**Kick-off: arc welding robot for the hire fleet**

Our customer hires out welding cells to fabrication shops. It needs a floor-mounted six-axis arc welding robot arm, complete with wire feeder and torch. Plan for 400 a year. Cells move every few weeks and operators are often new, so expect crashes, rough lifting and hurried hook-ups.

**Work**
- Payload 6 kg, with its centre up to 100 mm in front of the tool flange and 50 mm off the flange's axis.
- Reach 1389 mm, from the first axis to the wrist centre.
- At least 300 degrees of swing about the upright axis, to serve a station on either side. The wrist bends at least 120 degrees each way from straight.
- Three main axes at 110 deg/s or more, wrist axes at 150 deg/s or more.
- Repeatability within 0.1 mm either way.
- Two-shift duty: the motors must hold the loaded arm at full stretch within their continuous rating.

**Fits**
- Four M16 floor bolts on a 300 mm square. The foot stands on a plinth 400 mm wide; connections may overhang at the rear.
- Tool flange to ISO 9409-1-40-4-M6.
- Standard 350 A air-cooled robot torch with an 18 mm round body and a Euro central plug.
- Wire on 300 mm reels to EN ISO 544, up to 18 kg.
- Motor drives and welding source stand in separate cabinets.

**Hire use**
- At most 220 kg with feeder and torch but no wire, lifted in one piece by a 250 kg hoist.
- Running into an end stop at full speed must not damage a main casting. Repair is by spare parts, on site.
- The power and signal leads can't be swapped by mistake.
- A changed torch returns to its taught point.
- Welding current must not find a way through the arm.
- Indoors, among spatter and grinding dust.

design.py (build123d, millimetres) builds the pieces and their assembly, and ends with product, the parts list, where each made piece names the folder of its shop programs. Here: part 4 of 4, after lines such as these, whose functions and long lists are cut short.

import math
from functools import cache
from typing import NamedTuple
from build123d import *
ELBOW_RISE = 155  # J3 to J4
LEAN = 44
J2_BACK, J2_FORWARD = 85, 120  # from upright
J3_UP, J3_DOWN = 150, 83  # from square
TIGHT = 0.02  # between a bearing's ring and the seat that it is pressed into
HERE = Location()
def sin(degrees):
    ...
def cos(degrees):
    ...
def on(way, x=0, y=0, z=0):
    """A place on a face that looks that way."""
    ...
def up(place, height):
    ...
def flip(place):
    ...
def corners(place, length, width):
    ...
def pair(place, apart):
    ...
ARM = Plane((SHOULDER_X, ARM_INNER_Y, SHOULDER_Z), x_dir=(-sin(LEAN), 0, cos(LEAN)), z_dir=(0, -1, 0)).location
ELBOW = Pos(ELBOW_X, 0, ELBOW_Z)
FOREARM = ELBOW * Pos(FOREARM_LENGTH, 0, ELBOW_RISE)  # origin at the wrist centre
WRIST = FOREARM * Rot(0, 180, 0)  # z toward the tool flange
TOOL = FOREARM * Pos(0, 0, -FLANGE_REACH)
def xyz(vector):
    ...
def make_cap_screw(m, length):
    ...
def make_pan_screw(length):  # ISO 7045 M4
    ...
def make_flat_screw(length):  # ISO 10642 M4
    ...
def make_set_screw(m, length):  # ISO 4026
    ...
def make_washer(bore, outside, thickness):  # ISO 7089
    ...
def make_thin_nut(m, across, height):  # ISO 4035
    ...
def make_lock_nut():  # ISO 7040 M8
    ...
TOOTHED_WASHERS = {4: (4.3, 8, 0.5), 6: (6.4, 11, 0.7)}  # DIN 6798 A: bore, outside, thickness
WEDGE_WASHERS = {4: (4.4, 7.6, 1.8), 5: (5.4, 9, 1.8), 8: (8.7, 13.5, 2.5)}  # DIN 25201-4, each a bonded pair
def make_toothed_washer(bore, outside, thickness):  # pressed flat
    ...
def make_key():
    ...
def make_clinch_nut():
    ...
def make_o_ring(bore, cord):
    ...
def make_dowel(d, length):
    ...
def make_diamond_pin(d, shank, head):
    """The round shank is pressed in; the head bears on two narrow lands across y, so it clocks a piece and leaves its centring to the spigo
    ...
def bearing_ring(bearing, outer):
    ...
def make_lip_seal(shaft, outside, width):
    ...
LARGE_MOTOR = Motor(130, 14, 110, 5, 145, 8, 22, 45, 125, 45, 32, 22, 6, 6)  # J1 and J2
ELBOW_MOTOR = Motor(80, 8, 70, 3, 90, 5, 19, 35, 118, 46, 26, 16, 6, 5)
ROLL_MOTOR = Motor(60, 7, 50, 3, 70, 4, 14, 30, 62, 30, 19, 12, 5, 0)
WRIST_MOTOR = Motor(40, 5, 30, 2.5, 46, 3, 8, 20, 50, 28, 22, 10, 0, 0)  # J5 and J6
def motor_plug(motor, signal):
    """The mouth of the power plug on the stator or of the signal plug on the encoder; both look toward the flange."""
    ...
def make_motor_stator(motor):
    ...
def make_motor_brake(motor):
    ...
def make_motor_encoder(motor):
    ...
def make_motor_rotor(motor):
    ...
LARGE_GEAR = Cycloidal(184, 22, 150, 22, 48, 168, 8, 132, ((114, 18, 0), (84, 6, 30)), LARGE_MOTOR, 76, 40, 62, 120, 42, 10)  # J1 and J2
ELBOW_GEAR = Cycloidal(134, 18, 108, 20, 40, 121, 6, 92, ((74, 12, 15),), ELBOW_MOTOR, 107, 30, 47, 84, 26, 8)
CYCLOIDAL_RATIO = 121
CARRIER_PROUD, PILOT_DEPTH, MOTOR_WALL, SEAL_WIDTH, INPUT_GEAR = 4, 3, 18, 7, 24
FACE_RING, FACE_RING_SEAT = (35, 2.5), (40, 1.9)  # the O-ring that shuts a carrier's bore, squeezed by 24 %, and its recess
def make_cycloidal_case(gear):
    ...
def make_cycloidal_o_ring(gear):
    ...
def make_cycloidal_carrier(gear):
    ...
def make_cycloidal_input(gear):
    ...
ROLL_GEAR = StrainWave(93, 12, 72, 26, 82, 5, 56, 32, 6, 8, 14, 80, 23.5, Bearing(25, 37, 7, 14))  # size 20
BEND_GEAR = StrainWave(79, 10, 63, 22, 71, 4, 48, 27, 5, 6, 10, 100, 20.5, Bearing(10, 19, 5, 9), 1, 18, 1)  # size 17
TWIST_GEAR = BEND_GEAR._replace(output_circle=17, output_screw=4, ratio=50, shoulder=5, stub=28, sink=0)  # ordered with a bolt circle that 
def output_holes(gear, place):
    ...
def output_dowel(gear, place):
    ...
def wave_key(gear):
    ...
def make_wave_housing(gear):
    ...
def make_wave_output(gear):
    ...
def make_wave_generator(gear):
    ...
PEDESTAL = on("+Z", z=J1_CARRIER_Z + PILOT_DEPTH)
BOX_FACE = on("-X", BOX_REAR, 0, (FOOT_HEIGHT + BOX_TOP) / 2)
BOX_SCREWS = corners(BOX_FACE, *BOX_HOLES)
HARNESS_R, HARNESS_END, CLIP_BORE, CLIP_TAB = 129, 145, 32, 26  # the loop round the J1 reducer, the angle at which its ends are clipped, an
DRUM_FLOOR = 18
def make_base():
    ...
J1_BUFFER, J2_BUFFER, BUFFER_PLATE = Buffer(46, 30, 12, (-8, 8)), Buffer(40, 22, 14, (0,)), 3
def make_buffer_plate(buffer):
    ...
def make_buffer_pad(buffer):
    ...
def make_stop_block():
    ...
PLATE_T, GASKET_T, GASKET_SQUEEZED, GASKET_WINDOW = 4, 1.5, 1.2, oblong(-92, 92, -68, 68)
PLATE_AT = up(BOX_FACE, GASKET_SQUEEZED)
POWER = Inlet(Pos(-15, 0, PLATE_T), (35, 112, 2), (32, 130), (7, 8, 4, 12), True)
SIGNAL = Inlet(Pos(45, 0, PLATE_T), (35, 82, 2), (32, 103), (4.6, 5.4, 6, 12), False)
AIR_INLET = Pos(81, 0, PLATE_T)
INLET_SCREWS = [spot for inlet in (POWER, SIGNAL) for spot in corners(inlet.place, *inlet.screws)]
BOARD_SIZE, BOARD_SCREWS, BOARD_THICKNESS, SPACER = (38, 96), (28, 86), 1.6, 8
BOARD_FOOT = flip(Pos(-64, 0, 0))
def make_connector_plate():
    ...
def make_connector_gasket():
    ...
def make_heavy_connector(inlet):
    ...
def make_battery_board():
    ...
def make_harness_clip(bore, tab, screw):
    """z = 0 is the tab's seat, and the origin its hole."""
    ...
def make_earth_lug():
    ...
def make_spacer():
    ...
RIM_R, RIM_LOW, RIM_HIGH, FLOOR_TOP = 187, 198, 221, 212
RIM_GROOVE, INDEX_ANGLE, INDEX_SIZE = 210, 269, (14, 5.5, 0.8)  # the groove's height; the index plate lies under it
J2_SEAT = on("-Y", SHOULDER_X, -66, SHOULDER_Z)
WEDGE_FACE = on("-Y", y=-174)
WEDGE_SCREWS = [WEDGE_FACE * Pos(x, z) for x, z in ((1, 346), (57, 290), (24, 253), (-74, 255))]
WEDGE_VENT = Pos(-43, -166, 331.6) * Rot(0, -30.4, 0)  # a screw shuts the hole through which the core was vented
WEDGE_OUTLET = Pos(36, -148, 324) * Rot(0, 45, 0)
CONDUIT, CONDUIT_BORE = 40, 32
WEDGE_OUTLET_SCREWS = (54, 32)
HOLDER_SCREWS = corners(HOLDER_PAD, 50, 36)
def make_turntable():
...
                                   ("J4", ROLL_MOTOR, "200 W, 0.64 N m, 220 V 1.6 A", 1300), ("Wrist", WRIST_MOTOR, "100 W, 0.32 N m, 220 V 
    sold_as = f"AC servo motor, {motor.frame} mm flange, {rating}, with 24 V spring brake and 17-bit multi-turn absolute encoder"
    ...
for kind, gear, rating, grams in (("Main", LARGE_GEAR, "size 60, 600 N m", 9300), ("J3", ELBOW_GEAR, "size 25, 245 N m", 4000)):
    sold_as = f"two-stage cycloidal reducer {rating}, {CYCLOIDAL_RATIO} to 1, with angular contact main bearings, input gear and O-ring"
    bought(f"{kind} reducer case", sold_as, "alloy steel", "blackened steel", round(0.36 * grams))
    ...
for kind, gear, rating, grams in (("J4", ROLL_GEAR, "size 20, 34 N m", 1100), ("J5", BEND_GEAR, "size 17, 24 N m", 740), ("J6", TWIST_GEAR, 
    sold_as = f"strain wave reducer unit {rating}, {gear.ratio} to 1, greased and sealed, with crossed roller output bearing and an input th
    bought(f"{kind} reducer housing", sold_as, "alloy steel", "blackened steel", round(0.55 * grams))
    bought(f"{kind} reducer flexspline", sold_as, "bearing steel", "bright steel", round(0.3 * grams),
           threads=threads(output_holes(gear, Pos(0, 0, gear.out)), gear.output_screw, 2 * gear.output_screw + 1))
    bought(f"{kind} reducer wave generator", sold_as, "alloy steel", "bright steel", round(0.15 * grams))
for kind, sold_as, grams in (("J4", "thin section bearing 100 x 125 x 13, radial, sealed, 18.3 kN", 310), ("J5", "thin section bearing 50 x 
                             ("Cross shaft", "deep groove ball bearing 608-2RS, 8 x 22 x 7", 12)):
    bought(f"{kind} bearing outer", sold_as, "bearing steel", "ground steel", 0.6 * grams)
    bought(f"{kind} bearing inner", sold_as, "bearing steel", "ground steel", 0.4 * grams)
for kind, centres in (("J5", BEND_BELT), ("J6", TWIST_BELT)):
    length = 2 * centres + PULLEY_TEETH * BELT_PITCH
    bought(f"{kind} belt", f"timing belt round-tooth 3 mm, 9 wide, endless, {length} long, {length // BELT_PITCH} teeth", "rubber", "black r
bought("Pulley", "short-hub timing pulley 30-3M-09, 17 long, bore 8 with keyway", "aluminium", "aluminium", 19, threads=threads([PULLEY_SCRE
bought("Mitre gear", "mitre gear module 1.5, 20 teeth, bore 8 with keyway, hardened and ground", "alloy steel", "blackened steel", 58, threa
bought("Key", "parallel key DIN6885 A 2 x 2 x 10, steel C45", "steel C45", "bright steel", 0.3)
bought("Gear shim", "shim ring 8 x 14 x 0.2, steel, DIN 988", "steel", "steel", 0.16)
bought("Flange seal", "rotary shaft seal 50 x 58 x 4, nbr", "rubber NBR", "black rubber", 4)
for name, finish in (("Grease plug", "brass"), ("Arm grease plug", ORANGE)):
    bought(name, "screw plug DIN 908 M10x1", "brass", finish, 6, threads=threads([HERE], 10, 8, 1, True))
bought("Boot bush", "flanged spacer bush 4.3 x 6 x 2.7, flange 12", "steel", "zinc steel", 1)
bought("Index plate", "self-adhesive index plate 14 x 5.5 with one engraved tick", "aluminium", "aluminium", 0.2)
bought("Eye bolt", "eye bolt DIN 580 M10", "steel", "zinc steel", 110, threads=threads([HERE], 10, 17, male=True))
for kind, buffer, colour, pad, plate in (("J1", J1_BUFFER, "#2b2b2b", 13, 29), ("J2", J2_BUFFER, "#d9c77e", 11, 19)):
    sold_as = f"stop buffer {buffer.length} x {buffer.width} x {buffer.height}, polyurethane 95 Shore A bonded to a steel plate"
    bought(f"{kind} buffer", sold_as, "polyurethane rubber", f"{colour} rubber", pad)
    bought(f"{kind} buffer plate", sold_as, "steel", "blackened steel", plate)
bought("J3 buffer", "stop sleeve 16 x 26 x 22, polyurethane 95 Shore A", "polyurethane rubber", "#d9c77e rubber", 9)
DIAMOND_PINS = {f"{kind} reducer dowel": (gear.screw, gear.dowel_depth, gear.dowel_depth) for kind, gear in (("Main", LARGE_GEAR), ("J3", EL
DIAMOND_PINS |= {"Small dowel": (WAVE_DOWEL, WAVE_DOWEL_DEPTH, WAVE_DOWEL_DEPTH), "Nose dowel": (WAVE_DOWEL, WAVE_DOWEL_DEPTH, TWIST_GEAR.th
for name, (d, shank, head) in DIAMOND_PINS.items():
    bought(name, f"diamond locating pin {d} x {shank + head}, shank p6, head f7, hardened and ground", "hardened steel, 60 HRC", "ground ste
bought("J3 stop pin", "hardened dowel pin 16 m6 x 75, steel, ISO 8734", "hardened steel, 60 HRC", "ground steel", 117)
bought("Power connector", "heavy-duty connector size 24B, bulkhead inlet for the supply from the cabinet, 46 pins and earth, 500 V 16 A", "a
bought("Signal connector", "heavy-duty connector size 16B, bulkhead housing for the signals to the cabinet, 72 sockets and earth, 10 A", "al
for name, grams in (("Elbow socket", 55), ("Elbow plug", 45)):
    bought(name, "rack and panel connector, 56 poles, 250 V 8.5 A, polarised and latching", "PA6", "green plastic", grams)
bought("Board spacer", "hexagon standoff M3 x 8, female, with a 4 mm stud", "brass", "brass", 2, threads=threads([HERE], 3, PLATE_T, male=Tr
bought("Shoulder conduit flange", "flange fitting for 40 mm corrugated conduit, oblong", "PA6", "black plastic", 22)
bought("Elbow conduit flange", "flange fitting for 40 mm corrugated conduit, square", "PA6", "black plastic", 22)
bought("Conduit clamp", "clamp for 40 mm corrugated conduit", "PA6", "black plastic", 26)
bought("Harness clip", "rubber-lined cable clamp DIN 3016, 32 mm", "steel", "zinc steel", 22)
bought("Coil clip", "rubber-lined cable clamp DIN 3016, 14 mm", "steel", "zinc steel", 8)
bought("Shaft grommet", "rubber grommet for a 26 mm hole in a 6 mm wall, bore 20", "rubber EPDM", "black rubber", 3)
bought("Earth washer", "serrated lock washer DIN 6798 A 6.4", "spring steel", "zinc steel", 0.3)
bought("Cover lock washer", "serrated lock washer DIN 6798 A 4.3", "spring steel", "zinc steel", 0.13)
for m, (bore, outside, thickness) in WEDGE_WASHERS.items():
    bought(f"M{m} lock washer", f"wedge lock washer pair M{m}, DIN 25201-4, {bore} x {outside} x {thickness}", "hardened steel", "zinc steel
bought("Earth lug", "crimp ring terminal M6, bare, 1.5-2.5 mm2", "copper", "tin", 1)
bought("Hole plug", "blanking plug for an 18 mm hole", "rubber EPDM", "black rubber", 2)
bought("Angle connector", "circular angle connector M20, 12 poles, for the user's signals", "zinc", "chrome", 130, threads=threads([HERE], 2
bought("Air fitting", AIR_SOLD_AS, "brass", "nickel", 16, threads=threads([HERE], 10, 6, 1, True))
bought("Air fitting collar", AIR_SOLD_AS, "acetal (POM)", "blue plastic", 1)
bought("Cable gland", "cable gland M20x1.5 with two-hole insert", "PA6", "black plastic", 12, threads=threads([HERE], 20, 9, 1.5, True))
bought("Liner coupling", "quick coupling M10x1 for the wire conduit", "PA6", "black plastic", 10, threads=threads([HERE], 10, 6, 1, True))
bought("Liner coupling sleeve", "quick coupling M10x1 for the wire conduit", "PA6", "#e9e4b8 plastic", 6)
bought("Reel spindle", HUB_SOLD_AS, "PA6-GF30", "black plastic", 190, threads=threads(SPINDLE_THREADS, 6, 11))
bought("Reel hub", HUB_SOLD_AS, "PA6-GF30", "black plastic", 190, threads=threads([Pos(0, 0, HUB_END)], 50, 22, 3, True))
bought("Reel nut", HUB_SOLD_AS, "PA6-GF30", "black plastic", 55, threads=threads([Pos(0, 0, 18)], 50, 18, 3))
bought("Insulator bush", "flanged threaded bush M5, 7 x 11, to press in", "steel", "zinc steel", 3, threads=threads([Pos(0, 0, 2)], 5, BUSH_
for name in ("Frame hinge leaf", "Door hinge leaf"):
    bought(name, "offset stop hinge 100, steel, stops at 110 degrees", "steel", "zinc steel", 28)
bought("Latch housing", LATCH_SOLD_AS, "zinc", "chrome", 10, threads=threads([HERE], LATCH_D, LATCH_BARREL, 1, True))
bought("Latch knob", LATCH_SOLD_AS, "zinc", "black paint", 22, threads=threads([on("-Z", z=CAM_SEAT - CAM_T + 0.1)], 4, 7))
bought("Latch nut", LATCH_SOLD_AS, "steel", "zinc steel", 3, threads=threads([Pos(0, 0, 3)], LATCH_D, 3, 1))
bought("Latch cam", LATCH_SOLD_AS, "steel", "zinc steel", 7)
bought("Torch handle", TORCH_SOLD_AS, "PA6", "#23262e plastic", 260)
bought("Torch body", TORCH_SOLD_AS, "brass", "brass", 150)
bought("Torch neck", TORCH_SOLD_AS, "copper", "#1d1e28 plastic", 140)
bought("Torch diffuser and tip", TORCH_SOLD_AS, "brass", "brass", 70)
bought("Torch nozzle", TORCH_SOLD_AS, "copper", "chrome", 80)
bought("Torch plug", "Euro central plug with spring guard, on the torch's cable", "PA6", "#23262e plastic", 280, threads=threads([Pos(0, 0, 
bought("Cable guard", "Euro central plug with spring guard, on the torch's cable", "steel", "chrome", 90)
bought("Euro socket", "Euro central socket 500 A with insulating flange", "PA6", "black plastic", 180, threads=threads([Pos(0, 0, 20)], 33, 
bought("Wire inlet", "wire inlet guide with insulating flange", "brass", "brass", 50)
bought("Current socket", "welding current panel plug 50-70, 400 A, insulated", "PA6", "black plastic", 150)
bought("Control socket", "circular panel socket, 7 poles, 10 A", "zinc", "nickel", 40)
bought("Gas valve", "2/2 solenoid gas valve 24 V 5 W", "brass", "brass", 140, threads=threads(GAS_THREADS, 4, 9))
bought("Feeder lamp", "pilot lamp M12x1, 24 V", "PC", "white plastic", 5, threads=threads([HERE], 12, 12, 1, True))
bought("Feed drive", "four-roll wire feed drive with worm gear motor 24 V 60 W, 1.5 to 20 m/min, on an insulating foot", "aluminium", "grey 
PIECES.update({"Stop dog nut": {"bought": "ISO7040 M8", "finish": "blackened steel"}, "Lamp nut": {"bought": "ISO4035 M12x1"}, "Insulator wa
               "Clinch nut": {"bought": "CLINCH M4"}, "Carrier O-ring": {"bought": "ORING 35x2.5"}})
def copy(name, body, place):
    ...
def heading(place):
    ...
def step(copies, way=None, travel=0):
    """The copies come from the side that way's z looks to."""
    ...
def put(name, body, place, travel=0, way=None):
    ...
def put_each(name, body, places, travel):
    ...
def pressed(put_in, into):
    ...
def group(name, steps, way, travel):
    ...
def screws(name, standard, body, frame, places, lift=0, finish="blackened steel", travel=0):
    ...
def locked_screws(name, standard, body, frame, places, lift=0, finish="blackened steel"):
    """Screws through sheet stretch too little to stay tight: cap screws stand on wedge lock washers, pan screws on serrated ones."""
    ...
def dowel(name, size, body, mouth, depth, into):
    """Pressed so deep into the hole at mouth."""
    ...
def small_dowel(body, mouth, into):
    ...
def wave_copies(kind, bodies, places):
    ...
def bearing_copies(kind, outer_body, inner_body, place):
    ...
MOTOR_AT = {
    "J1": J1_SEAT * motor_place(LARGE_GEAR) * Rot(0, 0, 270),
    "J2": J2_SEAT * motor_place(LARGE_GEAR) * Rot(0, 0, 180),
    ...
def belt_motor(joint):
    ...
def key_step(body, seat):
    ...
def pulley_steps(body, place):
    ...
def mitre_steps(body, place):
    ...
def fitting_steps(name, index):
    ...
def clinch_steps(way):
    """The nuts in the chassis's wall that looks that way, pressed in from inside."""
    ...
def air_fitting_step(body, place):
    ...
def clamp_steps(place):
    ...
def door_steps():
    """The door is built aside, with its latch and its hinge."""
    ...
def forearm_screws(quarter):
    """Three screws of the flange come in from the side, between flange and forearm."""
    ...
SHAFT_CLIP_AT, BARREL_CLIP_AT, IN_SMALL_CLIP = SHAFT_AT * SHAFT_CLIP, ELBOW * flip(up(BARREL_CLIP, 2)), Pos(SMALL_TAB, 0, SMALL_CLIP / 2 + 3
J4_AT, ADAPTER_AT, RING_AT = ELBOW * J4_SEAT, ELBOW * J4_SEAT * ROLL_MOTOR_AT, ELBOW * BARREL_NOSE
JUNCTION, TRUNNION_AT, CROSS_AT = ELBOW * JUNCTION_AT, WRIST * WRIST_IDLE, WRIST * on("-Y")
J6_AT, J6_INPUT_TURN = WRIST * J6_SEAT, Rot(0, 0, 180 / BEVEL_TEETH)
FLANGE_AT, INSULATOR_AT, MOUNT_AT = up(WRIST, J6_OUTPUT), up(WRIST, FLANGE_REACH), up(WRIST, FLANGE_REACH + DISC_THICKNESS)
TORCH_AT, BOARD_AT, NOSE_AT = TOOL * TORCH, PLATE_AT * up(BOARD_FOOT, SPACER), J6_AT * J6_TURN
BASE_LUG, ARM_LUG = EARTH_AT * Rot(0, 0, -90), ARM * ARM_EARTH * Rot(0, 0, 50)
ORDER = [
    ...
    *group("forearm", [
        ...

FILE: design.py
        screws("J5 output screw", "ISO4762 M5x12", "wrist", WRIST, WRIST_SCREWS, travel=100),
        *group("trunnion", [
            put("Trunnion", "wrist", TRUNNION_AT),
            step(bearing_copies("J5", "forearm", "wrist", up(TRUNNION_AT, TRUNNION_SEAT - WRIST_BEARING.width)), flip(TRUNNION_AT), 30),
            pressed(step(bearing_copies("Cross shaft", "wrist", "cross shaft", up(TRUNNION_AT, -4)), flip(TRUNNION_AT), 20), "Trunnion-1"),
            put("Cross shaft", "cross shaft", CROSS_AT, 70),
            pressed(step(bearing_copies("Cross shaft", "wrist", "cross shaft", up(TRUNNION_AT, TRUNNION_END - SMALL_BEARING.width)), TRUNNION_AT, 30), "Trunnion-1"),
            *mitre_steps("cross shaft", CROSS_AT),
        ], TRUNNION_AT, 70),
        screws("Trunnion screw", "ISO4762 M3x30", "wrist", TRUNNION_AT, TRUNNION_SCREWS),
        *group("J6 gear", [
            step(wave_copies("J6", ("wrist", "flange", "J6 input"), (NOSE_AT, J6_AT, J6_AT * J6_INPUT_TURN))),
            *mitre_steps("J6 input", WRIST * J6_INPUT_TURN),
        ], WRIST, 60),
        put("Wrist nose", "wrist", NOSE_AT, 40),
        screws("Nose screw", "ISO4762 M4x60", "wrist", NOSE_AT, NOSE_SCREWS),
        pressed(put("Flange seal", "wrist", flip(up(J6_AT, NOSE_LENGTH - 0.5)), 15, WRIST), "Wrist nose-1"),
        *group("tool flange", [
            put("Tool flange", "flange", FLANGE_AT),
            dowel("Flange dowel", "6x12", "flange", FLANGE_AT * FLANGE_DOWEL, 6, "Tool flange-1"),
            small_dowel("flange", FLANGE_AT * flip(output_dowel(TWIST_GEAR, HERE)), "Tool flange-1"),
        ], FLANGE_AT, 45),
        screws("Tool flange screw", "ISO4762 M4x16", "flange", FLANGE_AT, output_holes(TWIST_GEAR, HERE), FLANGE_FLOOR, travel=50),
        *belt_motor("J5"), *belt_motor("J6"),
        key_step("J5 input", FOREARM * J5_SEAT * wave_key(BEND_GEAR)),
        *pulley_steps("J5 input", FOREARM * up(COVER_PLACES[0], PULLEY_LIFT)),
        key_step("cross shaft", CROSS_AT * CROSS_KEYS[1]),
        *pulley_steps("cross shaft", up(TRUNNION_AT, TRUNNION_END)),
        # The endless belts are slipped over the pulleys while the motor plates are slack
        *[{"put": [copy(f"{joint} belt", "forearm", FOREARM * up(plate, BELT_LIFT))], "in_place": "wound"} for joint, plate in zip(("J5", "J6"), PLATE_PLACES)],
    ], on("+X"), 40),
    *[forearm_screws(quarter) for quarter in range(4)],
    # The wrist's leads are plugged into their motors through the forearm's windows, before the covers go on
    *[one for side in COVER_PLACES for one in (put("Belt cover", "forearm", FOREARM * side, 40), screws("Belt cover screw", "ISO4762 M4x12", "forearm", FOREARM * side, COVER_SCREWS))],
    *clamp_steps(ARM_CLAMPS[0]), *clamp_steps(ARM_CLAMPS[1]),
    put("Wedge cover", "turntable", WEDGE_FACE, 20),
    *locked_screws("Wedge cover screw", "ISO7045 M4x10", "turntable", HERE, WEDGE_SCREWS, WEDGE_COVER.thickness, ORANGE),
    screws("Vent screw", "ISO7045 M4x6", "turntable", HERE, [WEDGE_VENT], 0, "zinc steel"),
    put("Index plate", "turntable", Rot(0, 0, INDEX_ANGLE), 10, Rot(0, 0, INDEX_ANGLE) * on("+X")),
    put("Connector gasket", "base", BOX_FACE, 20),
    *group("connector plate", [
        put("Connector plate", "base", PLATE_AT),
        put("Power connector", "base", PLATE_AT * POWER.place, 30),
        put("Signal connector", "base", PLATE_AT * SIGNAL.place, 30),
        screws("Connector screw", "ISO4762 M4x8", "base", PLATE_AT, INLET_SCREWS, 4),
        air_fitting_step("base", PLATE_AT * AIR_INLET),
        put_each("Board spacer", "base", corners(PLATE_AT * BOARD_FOOT, *BOARD_SCREWS), 15),
        put("Battery board", "base", BOARD_AT, 20),
        screws("Board screw", "ISO4762 M3x6", "base", BOARD_AT, corners(HERE, *BOARD_SCREWS), BOARD_THICKNESS, "zinc steel"),
    ], BOX_FACE, 50),
    screws("Connector plate screw", "ISO4762 M6x16", "base", HERE, BOX_SCREWS, GASKET_SQUEEZED + PLATE_T),
    *group("reel holder", [
        put("Reel holder", "turntable", HERE),
        step([copy("Reel spindle", "turntable", SPINDLE_AT), copy("Reel hub", "reel", SPINDLE_AT)], SPINDLE_AT, 20),
        screws("Spindle screw", "ISO4762 M6x16", "turntable", HERE, pair(flip(SPINDLE_AT), SPINDLE_SCREWS), HOLDER_T, "zinc steel"),
        put("Reel nut", "reel", up(SPINDLE_AT, HUB_SEAT + REEL_WIDTH), 30),
        step([copy(name, "turntable", LINER_AT) for name in ("Liner coupling", "Liner coupling sleeve")], LINER_AT, 20),
    ], on("+Y"), 60),
    *locked_screws("Reel holder screw", "ISO4762 M8x20", "turntable", HERE, HOLDER_SCREWS, HOLDER_T),
    put("Feeder tray", "elbow", ELBOW, 30),
    *locked_screws("Tray screw", "ISO4762 M8x20", "elbow", ELBOW, TRAY_SCREWS, TRAY_T),
    *group("feeder", [
        put("Feeder chassis", "elbow", ELBOW),
        *[clinch_steps(way) for way in ("+X", "-X", "+Y", "-Y")],
        {**put("Gas valve", "elbow", ELBOW * GAS_INLET), "path": [[60, 0, 0], [0, 0, 240]]},
        screws("Fitting screw", "ISO7045 M4x8", "elbow", ELBOW, pair(GAS_INLET, GAS_SCREWS), 0, "zinc steel", 60),
        put("Feeder lamp", "elbow", ELBOW * LAMP_AT, 30),
        {**put("Lamp nut", "elbow", ELBOW * flip(up(LAMP_AT, -CHASSIS_T))), "path": [[-40, 0, 0], [0, 0, 60]]},
        put("Feed drive", "elbow", ELBOW * DRIVE_AT, 220),
        *locked_screws("Feed drive screw", "ISO4762 M5x12", "elbow", ELBOW * DRIVE_AT, FEED_THREADS, CHASSIS_T),
        *fitting_steps("Euro socket", 0), *fitting_steps("Wire inlet", 1), *fitting_steps("Current socket", 2), *fitting_steps("Control socket", 3),
        step([copy("Feeder hood", "elbow", ELBOW)], HERE, 220),
        *[one for side in (HOOD_SCREWS[:4], HOOD_SCREWS[4:]) for one in locked_screws("Hood screw", "ISO7045 M4x6", "elbow", ELBOW, side, HOOD_T, "zinc steel")],
        *door_steps(),
    ], HERE, 40),
    *[screws("Feeder screw", "ISO7045 M4x8", "elbow", ELBOW, side, TRAY_T) for side in (FEEDER_SCREWS[:2], FEEDER_SCREWS[2:])],
    step([copy(name, "elbow", ELBOW * EURO_SOCKET) for name in ("Torch plug", "Cable guard")], on("+X"), 30),
    *group("insulator", [
        put("Insulator", "flange", INSULATOR_AT),
        *[pressed(put("Insulator bush", "flange", INSULATOR_AT * spot, 20), "Insulator-1") for spot in BUSHES],
        small_dowel("flange", INSULATOR_AT * MOUNT_DOWEL, "Insulator-1"),
    ], INSULATOR_AT, 20),
    put_each("Insulator washer", "flange", [INSULATOR_AT * spot for spot in INSULATOR_SCREWS], 20),
    screws("Insulator screw", "ISO4762 M6x16", "flange", INSULATOR_AT, INSULATOR_SCREWS, 1.6),
    *group("torch mount", [
        put("Torch mount", "flange", MOUNT_AT),
        put("Torch bracket", "flange", TOOL, 20, on("-Z")),
        screws("Bracket screw", "ISO4762 M5x20", "flange", MOUNT_AT, BRACKET_SCREWS),
        *group("torch clamp", [put("Torch clamp", "flange", TORCH_AT), dowel("Torch pin", "5x16", "flange", TORCH_AT * TORCH_PIN, 16, "Torch clamp-1")], on("+Y"), 30),
        screws("Clamp tongue screw", "ISO4762 M4x20", "flange", TORCH_AT, TONGUE_HOLES, TONGUE),
    ], WRIST, 20),
    screws("Mount screw", "ISO4762 M5x25", "flange", MOUNT_AT, MOUNT_SCREWS),
    step([copy(f"Torch {part}", "flange", TORCH_AT) for part in ("handle", "body", "neck")] +
         [copy(f"Torch {part}", "flange", TORCH_AT * NOZZLE_AT) for part in ("diffuser and tip", "nozzle")], TORCH_AT * on("+X"), 40),
    put("Clamp cap", "flange", TORCH_AT, 30, TORCH_AT * on("+X")),
    screws("Clamp cap screw", "ISO4762 M4x20", "flange", TORCH_AT, JAW_SCREWS, JAW_CAP_GRIP),
]
JOINS += [["Index plate-1", "Turntable-1", "glue"], ["J4 bearing inner-1", "J4 collar-1", "press"], ["J5 bearing inner-1", "Trunnion-1", "press"], ["Torch body-1", "Torch clamp-1", "clamp"], ["Torch body-1", "Clamp cap-1", "clamp"]]


# ---------------------------------------------------------------- cables
def points(body, frame, *rows):
    return [(body, (frame * Pos(*row)).position) for row in rows]


def loop(body, *rows):
    return points(body, HERE, *[(HARNESS_R * cos(angle), HARNESS_R * sin(angle), z) for angle, z in rows])


def tangents(way):
    spots = [spot for _, spot in way]
    legs = [(b - a).normalized() for a, b in zip(spots, spots[1:])]
    return [legs[0], *[(a + b).normalized() for a, b in zip(legs, legs[1:])], legs[-1]]


def beside(way, u, v):
    """The way of one lead in a bundle, u and v off its middle."""
    across, out = Vector(0.3, 0.5, 0.8), []
    for (body, spot), along in zip(way, tangents(way)):
        across = (across - along * across.dot(along)).normalized()
        out.append((body, spot + across * u + along.cross(across) * v))
    return out


def cable(d, way, finish="black rubber"):
    return {"d": d, "finish": finish, "through": [[body, xyz(spot), xyz(along)] for (body, spot), along in zip(way, tangents(way))]}


def to_plug(joint, body, motor, signal, radial=False):
    """The last stretch of a motor's lead: into the plug's mouth, or into its outer side."""
    mouth = MOTOR_AT[joint] * motor_plug(motor, signal)
    half = motor.plug / 2
    return points(body, mouth, (half + 1.4 * motor.plug, 0, -half), (half, 0, -half)) if radial else points(body, mouth, (0, 0, 18), (0, 0, 0))


SHOULDER_CONDUIT = (points("turntable", WEDGE_OUTLET, (0, 0, 5), (0, 0, 20)) + points("turntable", HERE, (100, -174, 359), (143, -200, 391))
                    + points("lower arm", ARM, (-30, 36, 110), (2, 11, 103), (36, 1, 76), (62, 0, 62.5), (90, 0, 60), (114, 0, 48)))
ELBOW_CONDUIT = (points("lower arm", ARM, (506, 0, 54), (530, 0, 60), (550, 0, 61), (571, 2, 68), (592, 6, 87), (612, 3, 117))
                 + points("elbow", ELBOW, (-39, -241, 72), (-17, -247, 107), (16, -238, 130), (50, -210, 138)) + points("elbow", JUNCTION * JUNCTION_OUTLET, (-6, 0, 48), (0, 0, 20), (0, 0, 5)))
# In the drum the harness lies in a rolling loop, which gives J1 its travel
LOW_LEG, HIGH_LEG = DRUM_FLOOR + CLIP_BORE / 2 + 3, RIM_LOW - CLIP_BORE / 2 - 3
IN_DRUM = (points("base", HERE, (-190, 6, 84), (-150, 18, 60)) + loop("base", (156, LOW_LEG + 2), (HARNESS_END, LOW_LEG), (118, LOW_LEG), (90, LOW_LEG), (62, LOW_LEG + 3), (38, 62), (28, 108))
           + loop("turntable", (38, 154), (62, HIGH_LEG - 3), (90, HIGH_LEG), (118, HIGH_LEG), (HARNESS_END, HIGH_LEG), (156, HIGH_LEG), (172, 188), (182, 214))
           + points("turntable", HERE, (-124, -16, 246)))
TO_ELBOW = (points("turntable", HERE, (-104, -52, 274), (-62, -90, 284), (-30, -122, 280), (2, -145, 290)) + points("turntable", WEDGE_OUTLET, (0, 0, -14)) + SHOULDER_CONDUIT
            + points("lower arm", ARM, (135, 0, 40), (220, 0, 34), (380, 0, 34), (465, 0, 42)) + ELBOW_CONDUIT + points("elbow", ELBOW * ELBOW_PLUG, (-4, 2, 34), (-3, 0, 18)))
# The wrist's leads lie round the J4 shaft like a clock spring; a half turn each way takes its radius to 40 and to 55, which leaves 5 to shaft and barrel
COIL_R, COIL_PITCH, COIL_ANGLES = 46.5, 16, range(105, 1100, 45)
COIL = [(COIL_START + COIL_PITCH * (angle - 20) / 360, -COIL_R * cos(angle), ELBOW_RISE + COIL_R * sin(angle)) for angle in COIL_ANGLES]
TO_WRIST = (points("elbow", ELBOW, (COIL_START, -72, 134), (COIL_START, -64, 135), (COIL_START, -51, 144)) + points("elbow", BARREL_CLIP_AT * IN_SMALL_CLIP, (0, 7, 0), (0, -7, 0))
            + points("elbow", ELBOW, (97, -37, 196), (98, -18, 205), *COIL[:len(COIL) // 2]) + points("forearm", ELBOW, *COIL[len(COIL) // 2:], (147, -28, 187))
            + points("forearm", SHAFT_CLIP_AT * IN_SMALL_CLIP, (0, -7, 0), (0, 7, 0))
            + points("forearm", ELBOW, (149, 25, 195), (150, 43, 191), (151, 51, 174), (151, 42, 157), (152, 24, 154), (159, 6, 155), (178, 0, 155), (230, 0, 155), (290, 0, 155)))
TRUNK = IN_DRUM + TO_ELBOW
IN_TUB, IN_ARM = len(IN_DRUM), len(TRUNK) - len(ELBOW_CONDUIT) - 5


def from_base(signal, u, v):
    """A lead from its inlet along the harness, to the plug at the elbow."""
    return points("base", PLATE_AT * (SIGNAL if signal else POWER).place, (u, 2 * v, -14), (u, 2 * v, -34)) + beside(TRUNK, u, v)


def motor_leads(joint, signal, u, v):
    """J1 and J2 have one lead each; those of the other motors are parted at the elbow's plug."""
    shift, lower = 7 if signal else -7, from_base(signal, u, v)
    if joint == "J1":
        own = points("turntable", HERE, (-124, 8, 248), (-106, 44 + shift, 264), (-60, 88 + shift / 2, 262), (2 * shift - 10, 86 + shift, 290))
        return [lower[:IN_TUB + 1] + own + to_plug(joint, "turntable", LARGE_MOTOR, signal)]
    if joint == "J2":
        x, y = BOOT_LEADS[signal]
        own = points("turntable", HERE, (-130 - shift / 2, 12, 246), (-106, 54 + shift, 250), (-60, 98, 244 + shift), (-10, 100, 244 + shift), (30, 98, 262 + shift), (x, y, 320), (x, y, 410), (x, y, 422))
        bow = [(x + 2, y - 2, 440), (x + 12, y - 2, 456), (x + 30, y + 16, 466)] if signal else [(x - 2, y - 4, 444), (x + 14, y - 20, 475), (x + 40, y - 15, 489)]
        return [lower[:IN_TUB + 1] + own + points("turntable", HERE, *bow) + to_plug(joint, "turntable", LARGE_MOTOR, signal)]
    if joint == "J3":
        x = J3_GLAND.position.X + shift / 2
        upper = points("elbow", ELBOW, (x + 26, -72, 129), (x + 25, -52, 126), (x + 16, -22, 110), (x + 6, 18, 110), (x, 42, 136), (x, 60, 153), (x, 80, 155), (x, 104, 155), (x - 12, 134 + 2 * shift, 130))
        upper += to_plug(joint, "elbow", ELBOW_MOTOR, signal, radial=True)
    elif joint == "J4":
        upper = points("elbow", ELBOW, (75 + shift / 2, -72, 142), (68 + shift / 2, -52, 146 + shift / 2), (48, -47, 152 + shift), (24, -56, ELBOW_RISE + shift), (-22, -56, ELBOW_RISE + shift))
        upper += to_plug(joint, "elbow", ROLL_MOTOR, signal)
    elif joint == "J5":  # one lead passes over the J6 motor, the other under it
        y, side = (-25, 1) if signal else (17, -1)
        way = [(-305, y / 3, 14 * side), *[(x, y, z * side) for x, z in ((-262, 26), (-236, 27), (-218, 22), (-207, 12), (-199, 7))]]
        upper = beside(TO_WRIST, u, v) + points("forearm", FOREARM, *way) + to_plug(joint, "forearm", WRIST_MOTOR, signal, radial=True)[1:]
    else:
        upper = beside(TO_WRIST, u, v) + points("forearm", FOREARM, (-322, shift, -4)) + to_plug(joint, "forearm", WRIST_MOTOR, signal, radial=True)
    return [lower, upper]


def user_line(inlet, side, *own):
    """The air tube or the signal lead for the user's tool, from the connector plate to the junction box."""
    return inlet + beside(TRUNK, 13 * cos(110) * side, 13 * sin(110) * side)[:-2] + points("elbow", JUNCTION, *own)


def earth_lead(way):
    return cable(3.5, points("base", PLATE_AT * POWER.place, (0, 48, -14), (0, 48, -40)) + way, "#a6c42a plastic")


# Robot cable with thin-walled ETFE cores; joint, power lead's diameter, its place in the bundle
LEADS = (("J1", POWER_LEAD, 11.5, 45), ("J2", POWER_LEAD, 11.5, 225), ("J3", 6.5, 9, 0), ("J4", 5.5, 9, 180), ("J5", 5.5, 3.9, 45), ("J6", 5.5, 3.9, 225))
TORCH_CABLE = (points("elbow", ELBOW * EURO_SOCKET, (0, 0, PLUG_LENGTH), (0, 0, PLUG_LENGTH + GUARD_LENGTH)) + points("elbow", HERE, (388, 20, 1231))
               + points("forearm", HERE, (518, 14, 1220), (613, 8, 1191), (677, 4, 1134)) + points("flange", HERE, (699, 0, 1056), (675, 0, 979))
               + points("flange", TORCH_AT, (1, 0, HANDLE_TOP + 16), (0, 0, HANDLE_TOP)))
FEEDER_LEADS = [
    cable(16, points("elbow", ELBOW, (-99, -22, 282), (-62, -12, 272), (0, 32, 274), (80, 56, 280), (146, 50, 298), (174, 34, 326), (180, WIRE_Y, WIRE_Z - 6))),  # welding current, 70 mm2
    cable(6, points("elbow", ELBOW, (-79, -58, 305), (-62, -67, 290), (-20, -68, 274), (60, -66, 274), (156, -52, 300), (190, WIRE_Y - 10, WIRE_Z)), "blue plastic"),  # gas
    cable(5, points("elbow", ELBOW, (-107, 40, 288), (-92, 34, 296), (-90, -6, 308), (-80, -28, 311), (-62, -30, 311))),  # feed motor
    cable(3, points("elbow", ELBOW, (-107, 36, 282), (-88, 46, 310), (-92, 40, 392), (-102, -46, 382), (-103, -58, 352))),  # gas valve
    cable(3, points("elbow", ELBOW, (-107, 44, 284), (-70, 52, 330), (0, 50, 440), (150, 0, 446), (185, -16, 438))),  # lamp
    cable(1.2, points("elbow", ELBOW, (FEEDER_REAR - 50, WIRE_Y, WIRE_Z), (FEEDER_FRONT + PLUG_LENGTH, WIRE_Y, WIRE_Z)), "copper"),  # welding wire
]
CABLES = [
    cable(CONDUIT, SHOULDER_CONDUIT, "#24272b plastic"), cable(CONDUIT, ELBOW_CONDUIT, "#24272b plastic"), cable(17, TORCH_CABLE),
    *[cable(d, way) for joint, d, r, turn in LEADS for way in motor_leads(joint, False, r * cos(turn), r * sin(turn))],
    *[cable(SIGNAL_LEAD, way, "dark grey rubber") for joint, _, r, turn in LEADS for way in motor_leads(joint, True, r * cos(turn + 90), r * sin(turn + 90))],
    cable(4, points("base", BOARD_AT, (0, -36, 2), (0, -38, 26), (40, -44, 42), (95, -40, 30)) + points("base", PLATE_AT * SIGNAL.place, (0, 36, -14)), "red rubber"),
    earth_lead(points("base", BASE_LUG, (50, 24, 16), (36, 4, 6), (15, 0, 2.8))),
    earth_lead(beside(TRUNK, 14 * cos(160), 14 * sin(160))[:IN_ARM] + points("lower arm", ARM_LUG, (34, -32, 20), (42, -14, 10), (32, -1, 4), (15, 0, 2.8))),
    cable(6, user_line(points("base", PLATE_AT * AIR_INLET, (0, 0, -14), (-4, 0, -34)), -1, (4, -6, 32), (7, 0, 19), (9, 13, 13), (12, 26, 19), (14, 31, 31)), "blue plastic"),
    cable(5.5, user_line(points("base", PLATE_AT * SIGNAL.place, (0, -34, -14), (0, -32, -34)), 1, (-16, -25, 36), (-26, -14, 24), (-28, 4, 14), (-24, 22, 14), (-19, 30, 26), (-18, 31, 37))),
    *FEEDER_LEADS,
]


def placed(name, piece):
    return [place * piece for place in PLACES[name]]

def cap_screws(name):
    m, length = PIECES[name]["bought"].rpartition("M")[2].split("x")
    return placed(name, make_cap_screw(int(m), int(length)))


def diamond_pins(name):
    return placed(name, make_diamond_pin(*DIAMOND_PINS[name]))


def dowels(name):
    return placed(name, make_dowel(*map(int, PIECES[name]["bought"].split()[1].split("x"))))


def joint(name, on_body, moves, place, travel=None, **more):
    return {"name": name, "type": "hinge", "on": on_body, "moves": moves, "at": xyz(place.position), "axis": heading(place), **({"range": travel} if travel else {}), **more}


def drive(name, kind, number, rated, peak, speed, **more):
    return {"joint": name, "by": [f"{kind} motor stator-{number}", f"{kind} motor rotor-{number}"], "rated": rated, "peak": peak, "speed": speed, "brake": True, **more}


if __name__ == "__main__":
    assembly = Compound(children=[
        *placed("Base", make_base()),  # Base
        *placed("Stop block", make_stop_block()),  # Stop block
        *placed("J1 buffer plate", make_buffer_plate(J1_BUFFER)),  # J1 buffer plate
        *placed("J1 buffer", make_buffer_pad(J1_BUFFER)),  # J1 buffer
        *placed("Harness clip", make_harness_clip(CLIP_BORE, CLIP_TAB, 6)),  # Harness clip
        *placed("Earth washer", make_toothed_washer(*TOOTHED_WASHERS[6])),  # Earth washer
        *placed("Cover lock washer", make_toothed_washer(*TOOTHED_WASHERS[4])),  # Cover lock washer
        *placed("M4 lock washer", make_washer(*WEDGE_WASHERS[4])),  # M4 lock washer
        *placed("M5 lock washer", make_washer(*WEDGE_WASHERS[5])),  # M5 lock washer
        *placed("M8 lock washer", make_washer(*WEDGE_WASHERS[8])),  # M8 lock washer
        *placed("Earth lug", make_earth_lug()),  # Earth lug
        *placed("Carrier O-ring", make_o_ring(*FACE_RING)),  # Carrier O-ring
        *placed("Turntable", make_turntable()),  # Turntable
        *placed("Grease plug", make_grease_plug()),  # Grease plug
        *placed("Main reducer case", make_cycloidal_case(LARGE_GEAR)),  # Main reducer case
        *placed("Main reducer O-ring", make_cycloidal_o_ring(LARGE_GEAR)),  # Main reducer O-ring
        *placed("Main reducer carrier", make_cycloidal_carrier(LARGE_GEAR)),  # Main reducer carrier
        *placed("Main motor seal", make_lip_seal(LARGE_GEAR.sleeve, LARGE_GEAR.seal, SEAL_WIDTH)),  # Main motor seal
        *placed("Main motor stator", make_motor_stator(LARGE_MOTOR)),  # Main motor stator
        *placed("Main motor rotor", make_motor_rotor(LARGE_MOTOR)),  # Main motor rotor
        *placed("Main motor brake", make_motor_brake(LARGE_MOTOR)),  # Main motor brake
        *placed("Main motor encoder", make_motor_encoder(LARGE_MOTOR)),  # Main motor encoder
        *placed("Main reducer input gear", make_cycloidal_input(LARGE_GEAR)),  # Main reducer input gear
        *placed("Stop dog", make_stop_dog()),  # Stop dog
        *placed("Stop dog nut", make_lock_nut()),  # Stop dog nut
        *placed("J2 buffer plate", make_buffer_plate(J2_BUFFER)),  # J2 buffer plate
        *placed("J2 buffer", make_buffer_pad(J2_BUFFER)),  # J2 buffer
        *placed("Motor boot", make_motor_boot()),  # Motor boot
        *placed("Boot bush", make_boot_bush()),  # Boot bush
        *placed("Eye bolt", make_eye_bolt()),  # Eye bolt
        *placed("Shoulder conduit flange", make_conduit_flange(68, 48, WEDGE_OUTLET_SCREWS)),  # Shoulder conduit flange
        *placed("Lower arm", make_lower_arm()),  # Lower arm
        *placed("Arm grease plug", make_grease_plug()),  # Arm grease plug
        *placed("Elbow housing", make_elbow_housing()),  # Elbow housing
        *placed("J3 reducer case", make_cycloidal_case(ELBOW_GEAR)),  # J3 reducer case
        *placed("J3 reducer O-ring", make_cycloidal_o_ring(ELBOW_GEAR)),  # J3 reducer O-ring
        *placed("J3 reducer carrier", make_cycloidal_carrier(ELBOW_GEAR)),  # J3 reducer carrier
        *placed("J3 motor seal", make_lip_seal(ELBOW_GEAR.sleeve, ELBOW_GEAR.seal, SEAL_WIDTH)),  # J3 motor seal
        *placed("J3 motor stator", make_motor_stator(ELBOW_MOTOR)),  # J3 motor stator
        *placed("J3 motor rotor", make_motor_rotor(ELBOW_MOTOR)),  # J3 motor rotor
        *placed("J3 motor brake", make_motor_brake(ELBOW_MOTOR)),  # J3 motor brake
        *placed("J3 motor encoder", make_motor_encoder(ELBOW_MOTOR)),  # J3 motor encoder
        *placed("J3 reducer input gear", make_cycloidal_input(ELBOW_GEAR)),  # J3 reducer input gear
        *placed("J3 stop pin", make_dowel(J3_PIN[0] + TIGHT, J3_PIN[1])),  # J3 stop pin
        *placed("J3 buffer", make_j3_buffer()),  # J3 buffer
        *placed("Cable gland", make_cable_gland()),  # Cable gland
        *placed("Hole plug", make_hole_plug()),  # Hole plug
        *placed("J4 reducer housing", make_wave_housing(ROLL_GEAR)),  # J4 reducer housing
        *placed("J4 reducer flexspline", make_wave_output(ROLL_GEAR)),  # J4 reducer flexspline
        *placed("J4 reducer wave generator", make_wave_generator(ROLL_GEAR)),  # J4 reducer wave generator
        *placed("J4 shaft", make_roll_shaft()),  # J4 shaft
        *placed("Shaft grommet", make_shaft_grommet()),  # Shaft grommet
        *placed("Coil clip", make_harness_clip(SMALL_CLIP, SMALL_TAB, 4)),  # Coil clip
        *placed("Elbow socket", make_elbow_socket()),  # Elbow socket
        *placed("Elbow plug", make_elbow_plug()),  # Elbow plug
        *placed("J4 motor adapter", make_roll_adapter()),  # J4 motor adapter
        *placed("J4 motor stator", make_motor_stator(ROLL_MOTOR)),  # J4 motor stator
        *placed("J4 motor rotor", make_motor_rotor(ROLL_MOTOR)),  # J4 motor rotor
        *placed("J4 motor brake", make_motor_brake(ROLL_MOTOR)),  # J4 motor brake
        *placed("J4 motor encoder", make_motor_encoder(ROLL_MOTOR)),  # J4 motor encoder
        *placed("J4 bearing outer", bearing_ring(ROLL_BEARING, True)),  # J4 bearing outer
        *placed("J4 bearing inner", bearing_ring(ROLL_BEARING, False)),  # J4 bearing inner
        *placed("J4 bearing ring", make_bearing_ring()),  # J4 bearing ring
        *placed("J4 collar", make_roll_collar()),  # J4 collar
        *placed("Rear cap", make_rear_cap()),  # Rear cap
        *placed("Junction box", make_junction_box()),  # Junction box
        *placed("Elbow conduit flange", make_conduit_flange(56, 56, JUNCTION_OUTLET_SCREWS)),  # Elbow conduit flange
        *placed("Angle connector", make_angle_connector()),  # Angle connector
        *placed("Air fitting", make_air_fitting()),  # Air fitting
        *placed("Air fitting collar", make_air_collar()),  # Air fitting collar
        *placed("Forearm", make_forearm()),  # Forearm
        *placed("Wrist body", make_wrist_body()),  # Wrist body
        *placed("J5 reducer housing", make_wave_housing(BEND_GEAR)),  # J5 reducer housing
        *placed("J5 reducer flexspline", make_wave_output(BEND_GEAR)),  # J5 reducer flexspline
        *placed("J5 reducer wave generator", make_wave_generator(BEND_GEAR)),  # J5 reducer wave generator
        *placed("J5 bearing outer", bearing_ring(WRIST_BEARING, True)),  # J5 bearing outer
        *placed("J5 bearing inner", bearing_ring(WRIST_BEARING, False)),  # J5 bearing inner
        *placed("Trunnion", make_trunnion()),  # Trunnion
        *placed("Cross shaft bearing outer", bearing_ring(SMALL_BEARING, True)),  # Cross shaft bearing outer
        *placed("Cross shaft bearing inner", bearing_ring(SMALL_BEARING, False)),  # Cross shaft bearing inner
        *placed("Cross shaft", make_cross_shaft()),  # Cross shaft
        *placed("Mitre gear", make_mitre_gear()),  # Mitre gear
        *placed("Gear shim", make_washer(8.06, 14, SHIM)),  # Gear shim
        *placed("Key", make_key()),  # Key
        *placed("J6 reducer housing", make_wave_housing(TWIST_GEAR)),  # J6 reducer housing
        *placed("J6 reducer flexspline", make_wave_output(TWIST_GEAR)),  # J6 reducer flexspline
        *placed("J6 reducer wave generator", make_wave_generator(TWIST_GEAR)),  # J6 reducer wave generator
        *placed("Wrist nose", make_wrist_nose()),  # Wrist nose
        *placed("Flange seal", make_lip_seal(*NOSE_SEAL)),  # Flange seal
        *placed("Tool flange", make_tool_flange()),  # Tool flange
        *placed("Motor plate", make_motor_plate()),  # Motor plate
        *placed("Wrist motor stator", make_motor_stator(WRIST_MOTOR)),  # Wrist motor stator
        *placed("Wrist motor rotor", make_motor_rotor(WRIST_MOTOR)),  # Wrist motor rotor
        *placed("Wrist motor brake", make_motor_brake(WRIST_MOTOR)),  # Wrist motor brake
        *placed("Wrist motor encoder", make_motor_encoder(WRIST_MOTOR)),  # Wrist motor encoder
        *placed("Pulley", make_pulley()),  # Pulley
        *placed("J5 belt", make_belt(BEND_BELT)),  # J5 belt
        *placed("J6 belt", make_belt(TWIST_BELT)),  # J6 belt
        *placed("Belt cover", make_belt_cover()),  # Belt cover
        *placed("Conduit clamp", make_conduit_clamp()),  # Conduit clamp
        *placed("Wedge cover", make_wedge_cover()),  # Wedge cover
        *placed("Index plate", make_index_plate()),  # Index plate
        *placed("Connector plate", make_connector_plate()),  # Connector plate
        *placed("Connector gasket", make_connector_gasket()),  # Connector gasket
        *placed("Power connector", make_heavy_connector(POWER)),  # Power connector
        *placed("Signal connector", make_heavy_connector(SIGNAL)),  # Signal connector
        *placed("Board spacer", make_spacer()),  # Board spacer
        *placed("Battery board", make_battery_board()),  # Battery board
        *placed("Reel holder", make_reel_holder()),  # Reel holder
        *placed("Reel spindle", make_reel_spindle()),  # Reel spindle
        *placed("Reel hub", make_reel_hub()),  # Reel hub
        *placed("Reel nut", make_reel_nut()),  # Reel nut
        *placed("Liner coupling", make_liner_coupling()),  # Liner coupling
        *placed("Liner coupling sleeve", make_liner_sleeve()),  # Liner coupling sleeve
        *placed("Feeder tray", make_feeder_tray()),  # Feeder tray
        *placed("Feeder chassis", make_feeder_chassis()),  # Feeder chassis
        *placed("Clinch nut", make_clinch_nut()),  # Clinch nut
        *placed("Gas valve", make_gas_valve()),  # Gas valve
        *placed("Feeder lamp", make_lamp()),  # Feeder lamp
        *placed("Lamp nut", make_thin_nut(12, 18, 6)),  # Lamp nut
        *placed("Feed drive", make_feed_drive()),  # Feed drive
        *placed("Euro socket", make_euro_socket()),  # Euro socket
        *placed("Wire inlet", make_wire_inlet()),  # Wire inlet
        *placed("Current socket", make_current_socket()),  # Current socket
        *placed("Control socket", make_control_socket()),  # Control socket
        *placed("Feeder hood", make_feeder_hood()),  # Feeder hood
        *placed("Feeder door", make_feeder_door()),  # Feeder door
        *placed("Frame hinge leaf", make_hinge_leaf(False)),  # Frame hinge leaf
        *placed("Door hinge leaf", make_hinge_leaf(True)),  # Door hinge leaf
        *placed("Latch housing", make_latch_housing()),  # Latch housing
        *placed("Latch knob", make_latch_knob()),  # Latch knob
        *placed("Latch nut", make_thin_nut(LATCH_D, 20, 3)),  # Latch nut
        *placed("Latch cam", make_latch_cam()),  # Latch cam
        *placed("Torch plug", make_torch_plug()),  # Torch plug
        *placed("Cable guard", make_cable_guard()),  # Cable guard
        *diamond_pins("Main reducer dowel"),  # Main reducer dowel
        *diamond_pins("J3 reducer dowel"),  # J3 reducer dowel
        *diamond_pins("Small dowel"),  # Small dowel
        *dowels("Forearm dowel"),  # Forearm dowel
        *diamond_pins("Nose dowel"),  # Nose dowel
        *dowels("Flange dowel"),  # Flange dowel
        *dowels("Torch pin"),  # Torch pin
        *placed("Insulator", make_insulator()),  # Insulator
        *placed("Insulator bush", make_insulator_bush()),  # Insulator bush
        *placed("Insulator washer", make_washer(6.4, 12, 1.6)),  # Insulator washer
        *placed("Torch mount", make_torch_mount()),  # Torch mount
        *placed("Torch bracket", make_torch_bracket()),  # Torch bracket
        *placed("Torch clamp", make_torch_clamp()),  # Torch clamp
        *placed("Torch handle", make_torch_handle()),  # Torch handle
        *placed("Torch body", make_torch_body()),  # Torch body
        *placed("Torch neck", make_torch_neck()),  # Torch neck
        *placed("Torch diffuser and tip", make_torch_diffuser()),  # Torch diffuser and tip
        *placed("Torch nozzle", make_torch_nozzle()),  # Torch nozzle
        *placed("Clamp cap", make_clamp_cap()),  # Clamp cap
        *cap_screws("Stop block screw"),  # Stop block screw
        *placed("Buffer screw", make_flat_screw(10)),  # Buffer screw
        *cap_screws("Harness clip screw"),  # Harness clip screw
        *cap_screws("Earth screw"),  # Earth screw
        *cap_screws("Main case screw"),  # Main case screw
        *cap_screws("Main end screw"),  # Main end screw
        *cap_screws("Main motor screw"),  # Main motor screw
        *cap_screws("Stop dog screw"),  # Stop dog screw
        *cap_screws("J1 carrier screw"),  # J1 carrier screw
        *cap_screws("Conduit flange screw"),  # Conduit flange screw
        *cap_screws("J2 carrier screw"),  # J2 carrier screw
        *cap_screws("J3 case screw"),  # J3 case screw
        *cap_screws("J3 end screw"),  # J3 end screw
        *cap_screws("J3 motor screw"),  # J3 motor screw
        *cap_screws("Coil clip screw"),  # Coil clip screw
        *cap_screws("J4 output screw"),  # J4 output screw
        *cap_screws("J4 case screw"),  # J4 case screw
        *cap_screws("J4 motor screw"),  # J4 motor screw
        *placed("Bearing ring screw", make_flat_screw(12)),  # Bearing ring screw
        *cap_screws("J4 collar screw"),  # J4 collar screw
        *cap_screws("Rear cap screw"),  # Rear cap screw
        *cap_screws("Junction box screw"),  # Junction box screw
        *cap_screws("J3 carrier screw"),  # J3 carrier screw
        *cap_screws("J5 case screw"),  # J5 case screw
        *cap_screws("J5 output screw"),  # J5 output screw
        *placed("Gear set screw", make_set_screw(4, 6)),  # Gear set screw
        *cap_screws("Trunnion screw"),  # Trunnion screw
        *cap_screws("Nose screw"),  # Nose screw
        *cap_screws("Tool flange screw"),  # Tool flange screw
        *cap_screws("Wrist motor screw"),  # Wrist motor screw
        *placed("Pulley set screw", make_set_screw(3, 5)),  # Pulley set screw
        *cap_screws("Motor plate screw"),  # Motor plate screw
        *cap_screws("Belt cover screw"),  # Belt cover screw
        *cap_screws("Forearm screw"),  # Forearm screw
        *cap_screws("Conduit clamp screw"),  # Conduit clamp screw
        *placed("Wedge cover screw", make_pan_screw(10)),  # Wedge cover screw
        *placed("Vent screw", make_pan_screw(6)),  # Vent screw
        *placed("Boot screw", make_pan_screw(10)),  # Boot screw
        *cap_screws("Connector screw"),  # Connector screw
        *cap_screws("Board screw"),  # Board screw
        *cap_screws("Connector plate screw"),  # Connector plate screw
        *cap_screws("Spindle screw"),  # Spindle screw
        *cap_screws("Reel holder screw"),  # Reel holder screw
        *cap_screws("Tray screw"),  # Tray screw
        *placed("Fitting screw", make_pan_screw(8)),  # Fitting screw
        *cap_screws("Feed drive screw"),  # Feed drive screw
        *placed("Hood screw", make_pan_screw(6)),  # Hood screw
        *placed("Hinge screw", make_pan_screw(6)),  # Hinge screw
        *placed("Latch screw", make_pan_screw(6)),  # Latch screw
        *placed("Feeder screw", make_pan_screw(8)),  # Feeder screw
        *cap_screws("Insulator screw"),  # Insulator screw
        *cap_screws("Bracket screw"),  # Bracket screw
        *cap_screws("Clamp tongue screw"),  # Clamp tongue screw
        *cap_screws("Mount screw"),  # Mount screw
        *cap_screws("Clamp cap screw"),  # Clamp cap screw
    ])

    product = {
        "name": "Six-axis arc welding robot, 6 kg, 1389 mm",
        "yearly": 400,
        "pieces": PIECES,
        "bodies": BODIES,
        "joins": JOINS,
        "joints": [
            joint("J1", "base", "turntable", PEDESTAL, [-170, 170]),
            joint("J2", "turntable", "lower arm", flip(J2_SEAT), [LEAN - J2_BACK, LEAN + J2_FORWARD], after={"J3": -90}),  # with the torch lifted clear of the base
            joint("J3", "lower arm", "elbow", ELBOW * flip(J3_SEAT), [-J3_UP - LEAN, J3_DOWN - LEAN], after={"J2": LEAN, "J5": -135}),  # with feeder and torch clear of the lower arm
            joint("J4", "elbow", "forearm", J4_AT, [-180, 180]),
            joint("J5", "forearm", "wrist", FOREARM * on("+Y"), [-135 - 90, 135 - 90], after={"J6": 90}),  # 135 each way from straight, with the torch turned aside
            joint("J6", "wrist", "flange", J6_AT, [-360, 360]),
            joint("J1 rotor", "turntable", "J1 rotor", flip(MOTOR_AT["J1"])),
            joint("J2 rotor", "turntable", "J2 rotor", flip(MOTOR_AT["J2"])),
            joint("J3 rotor", "elbow", "J3 rotor", flip(MOTOR_AT["J3"])),
            joint("J4 rotor", "elbow", "J4 rotor", MOTOR_AT["J4"]),
            joint("J5 input", "forearm", "J5 input", FOREARM * flip(J5_SEAT)),
            joint("J5 rotor", "forearm", "J5 rotor", MOTOR_AT["J5"]),
            joint("J6 input", "wrist", "J6 input", J6_AT),
            joint("cross shaft", "wrist", "cross shaft", TRUNNION_AT),
            joint("J6 rotor", "forearm", "J6 rotor", MOTOR_AT["J6"]),
            joint("reel", "turntable", "reel", SPINDLE_AT, holds_by=["Reel hub-1", "Reel spindle-1"]),
            joint("door", "elbow", "feeder door", ELBOW * Pos(HINGE_AT.position), [0, 110], after={"latch": 90}, holds_by=["Latch cam-1", "Feeder chassis-1"]),
            joint("latch", "feeder door", "latch", ELBOW * LATCH_AT, [0, 90], holds_by=["Latch knob-1", "Latch housing-1"]),
        ],
        "couples": [
            {"follows": "J1 rotor", "drive": "J1", "ratio": -CYCLOIDAL_RATIO, "between": ["Main reducer input gear-1", "Main reducer carrier-1"], "unit": True},
            {"follows": "J2 rotor", "drive": "J2", "ratio": CYCLOIDAL_RATIO, "between": ["Main reducer input gear-2", "Main reducer carrier-2"], "unit": True},
            {"follows": "J3 rotor", "drive": "J3", "ratio": -CYCLOIDAL_RATIO, "between": ["J3 reducer input gear-1", "J3 reducer carrier-1"], "unit": True},
            *[{"follows": follower, "drive": name, "ratio": -gear.ratio, "between": [f"{name} reducer wave generator-1", f"{name} reducer flexspline-1"], "unit": True}
              for name, follower, gear in (("J4", "J4 rotor", ROLL_GEAR), ("J5", "J5 input", BEND_GEAR), ("J6", "J6 input", TWIST_GEAR))],
            {"follows": "J5 rotor", "drive": "J5 input", "between": ["Pulley-1", "Pulley-3"], "belt": "J5 belt-1"},
            {"follows": "cross shaft", "drive": "J6 input", "ratio": -1, "between": ["Mitre gear-1", "Mitre gear-2"]},
            {"follows": "J6 rotor", "drive": "cross shaft", "between": ["Pulley-2", "Pulley-4"], "belt": "J6 belt-1"},
        ],
        # Rated torque: the motor's, times the ratio, times 0.8 (cycloidal) or 0.65 (belt and strain wave); peak: three times that, or the reducer's limit if it is lower
        "drives": [
            drive("J1", "Main", 1, 580, 1500, 130), drive("J2", "Main", 2, 580, 1500, 130), drive("J3", "J3", 1, 230, 610, 130),
            drive("J4", "J4", 1, 33, 74, 270), drive("J5", "Wrist", 1, 20, 54, 170), drive("J6", "Wrist", 2, 10, 31, 455, **{"with": "J5"}),
        ],
        "tools": [{"on": "Tool flange-1", "at": xyz(TOOL.position), "payload_kg": 6}],
        # Supply rails and what they reach; the drives, the safety relays and the welding source stand in their own cabinets:
        #   220 V three-phase from the six servo drives, through the power connector (16 A contacts), on one lead to each motor with its earth:
        #     J1, J2 6 A (18 A peak, 1.5 mm2, two contacts a phase); J3 4 A (12 A peak, 0.75 mm2); J4 1.6 A, J5 and J6 1.1 A (5 A peak, 0.5 mm2)
        #   24 V, 3 A from the cabinet's brake outputs, on a pair in each of those leads, to the six brakes; the stop buttons drop both rails
        #   5 V, 0.6 A and a data pair for each encoder from its drive, through the signal connector, on the six grey leads
        #   3.6 V, 0.6 mA from the battery board, on the red lead to the signal connector, and in the grey leads to the encoders
        #   earth from the power connector, on two green and yellow leads (2.5 mm2) to the earth screws of base and lower arm, and in each motor's lead to its frame and the link that carries it
        #   the user's 24 V signals from the signal connector to the angle connector, and 6 bar of air from fitting to fitting, along the harness
        #   poles: power connector 24 phases and 12 brake wires, 36 of 46; signal connector 24 encoder wires, 2 battery, 12 user and 7 screens, 45 of 72;
        #     elbow plug, for J3 to J6, 15 phases (two contacts for each of J3's), 4 earths, 8 brake wires, 24 encoder wires and 4 screens, 55 of 56
        #   24 V, 3 A from the welding source, through the feeder's control socket, to feed motor, gas valve and lamp
        #   welding current, 350 A, through the feeder's current socket and the Euro socket, along the torch cable to the contact tip
        # The leads from the cabinet and the welding source, and the gas hose, are plugged in on site
        "cables": CABLES,
        "order": ORDER,
        "show": [
            {"move": {"J1": -75.3, "J2": 42.4, "J3": -7.2, "J4": -27.6, "J5": -48.3, "J6": 11}, "seconds": 1.0},  # to the first station
            {"move": {"J1": -75.3, "J2": 46.9, "J3": -3, "J4": -33.3, "J5": -55.8, "J6": 18.1}, "seconds": 0.25},  # down to the seam
            {"move": {"J1": -66.7, "J2": 46.7, "J3": -2.8, "J4": -34.4, "J5": -52.4, "J6": 26.9}, "seconds": 0.3, "steady": True},  # weld 460 mm along a straight line
            {"move": {"J1": -58.2, "J2": 48.2, "J3": -4.4, "J4": -34.6, "J5": -48.8, "J6": 34.7}, "seconds": 0.3, "steady": True},
            {"move": {"J1": -50.2, "J2": 51.2, "J3": -7.7, "J4": -34.1, "J5": -45.3, "J6": 41.5}, "seconds": 0.3, "steady": True},
            {"move": {"J1": -43, "J2": 55.6, "J3": -12.8, "J4": -33, "J5": -41.8, "J6": 47.1}, "seconds": 0.3, "steady": True},
            {"move": {"J1": -43, "J2": 51.5, "J3": -16.7, "J4": -29.7, "J5": -35, "J6": 41.7}, "seconds": 0.2},  # lift off
            {"move": {"J1": 64.7, "J2": 42.4, "J3": -7.2, "J4": -27.6, "J5": -48.3, "J6": 11}, "seconds": 1.3},  # swing to the other station
            {"move": {"J1": 64.7, "J2": 46.9, "J3": -3, "J4": -33.3, "J5": -55.8, "J6": 18.1}, "seconds": 0.25},  # down to the seam
            {"move": {"J1": 73.3, "J2": 46.7, "J3": -2.8, "J4": -34.4, "J5": -52.4, "J6": 26.9}, "seconds": 0.3, "steady": True},  # weld 460 mm along a straight line
            {"move": {"J1": 81.8, "J2": 48.2, "J3": -4.4, "J4": -34.6, "J5": -48.8, "J6": 34.7}, "seconds": 0.3, "steady": True},
            {"move": {"J1": 89.8, "J2": 51.2, "J3": -7.7, "J4": -34.1, "J5": -45.3, "J6": 41.5}, "seconds": 0.3, "steady": True},
            {"move": {"J1": 97, "J2": 55.6, "J3": -12.8, "J4": -33, "J5": -41.8, "J6": 47.1}, "seconds": 0.3, "steady": True},
            {"move": {"J1": 97, "J2": 51.5, "J3": -16.7, "J4": -29.7, "J5": -35, "J6": 41.7}, "seconds": 0.2},  # lift off
            {"move": {"J1": 0, "J2": 0, "J3": 0, "J4": 0, "J5": 0, "J6": 0}, "seconds": 0.9},  # home
        ],
        "stands": False,
        "mounted": ["Base-1"],
        "spec": {
            "grams": 197000,  # 180 kg of robot, and an estimated 17 kg of welding equipment
            "mates": [["Tool flange-1", "PCD 40"], ["Base-1", "holes 300"]],
            "flows": [{"of": "argon", "bar": 0.5, "in": xyz(up(TORCH_AT, HANDLE_TOP - 20).position), "out": xyz((TORCH_AT * NOZZLE_AT * Pos(5.75, 0, 60)).position), "bore": 2}],
        },
    }
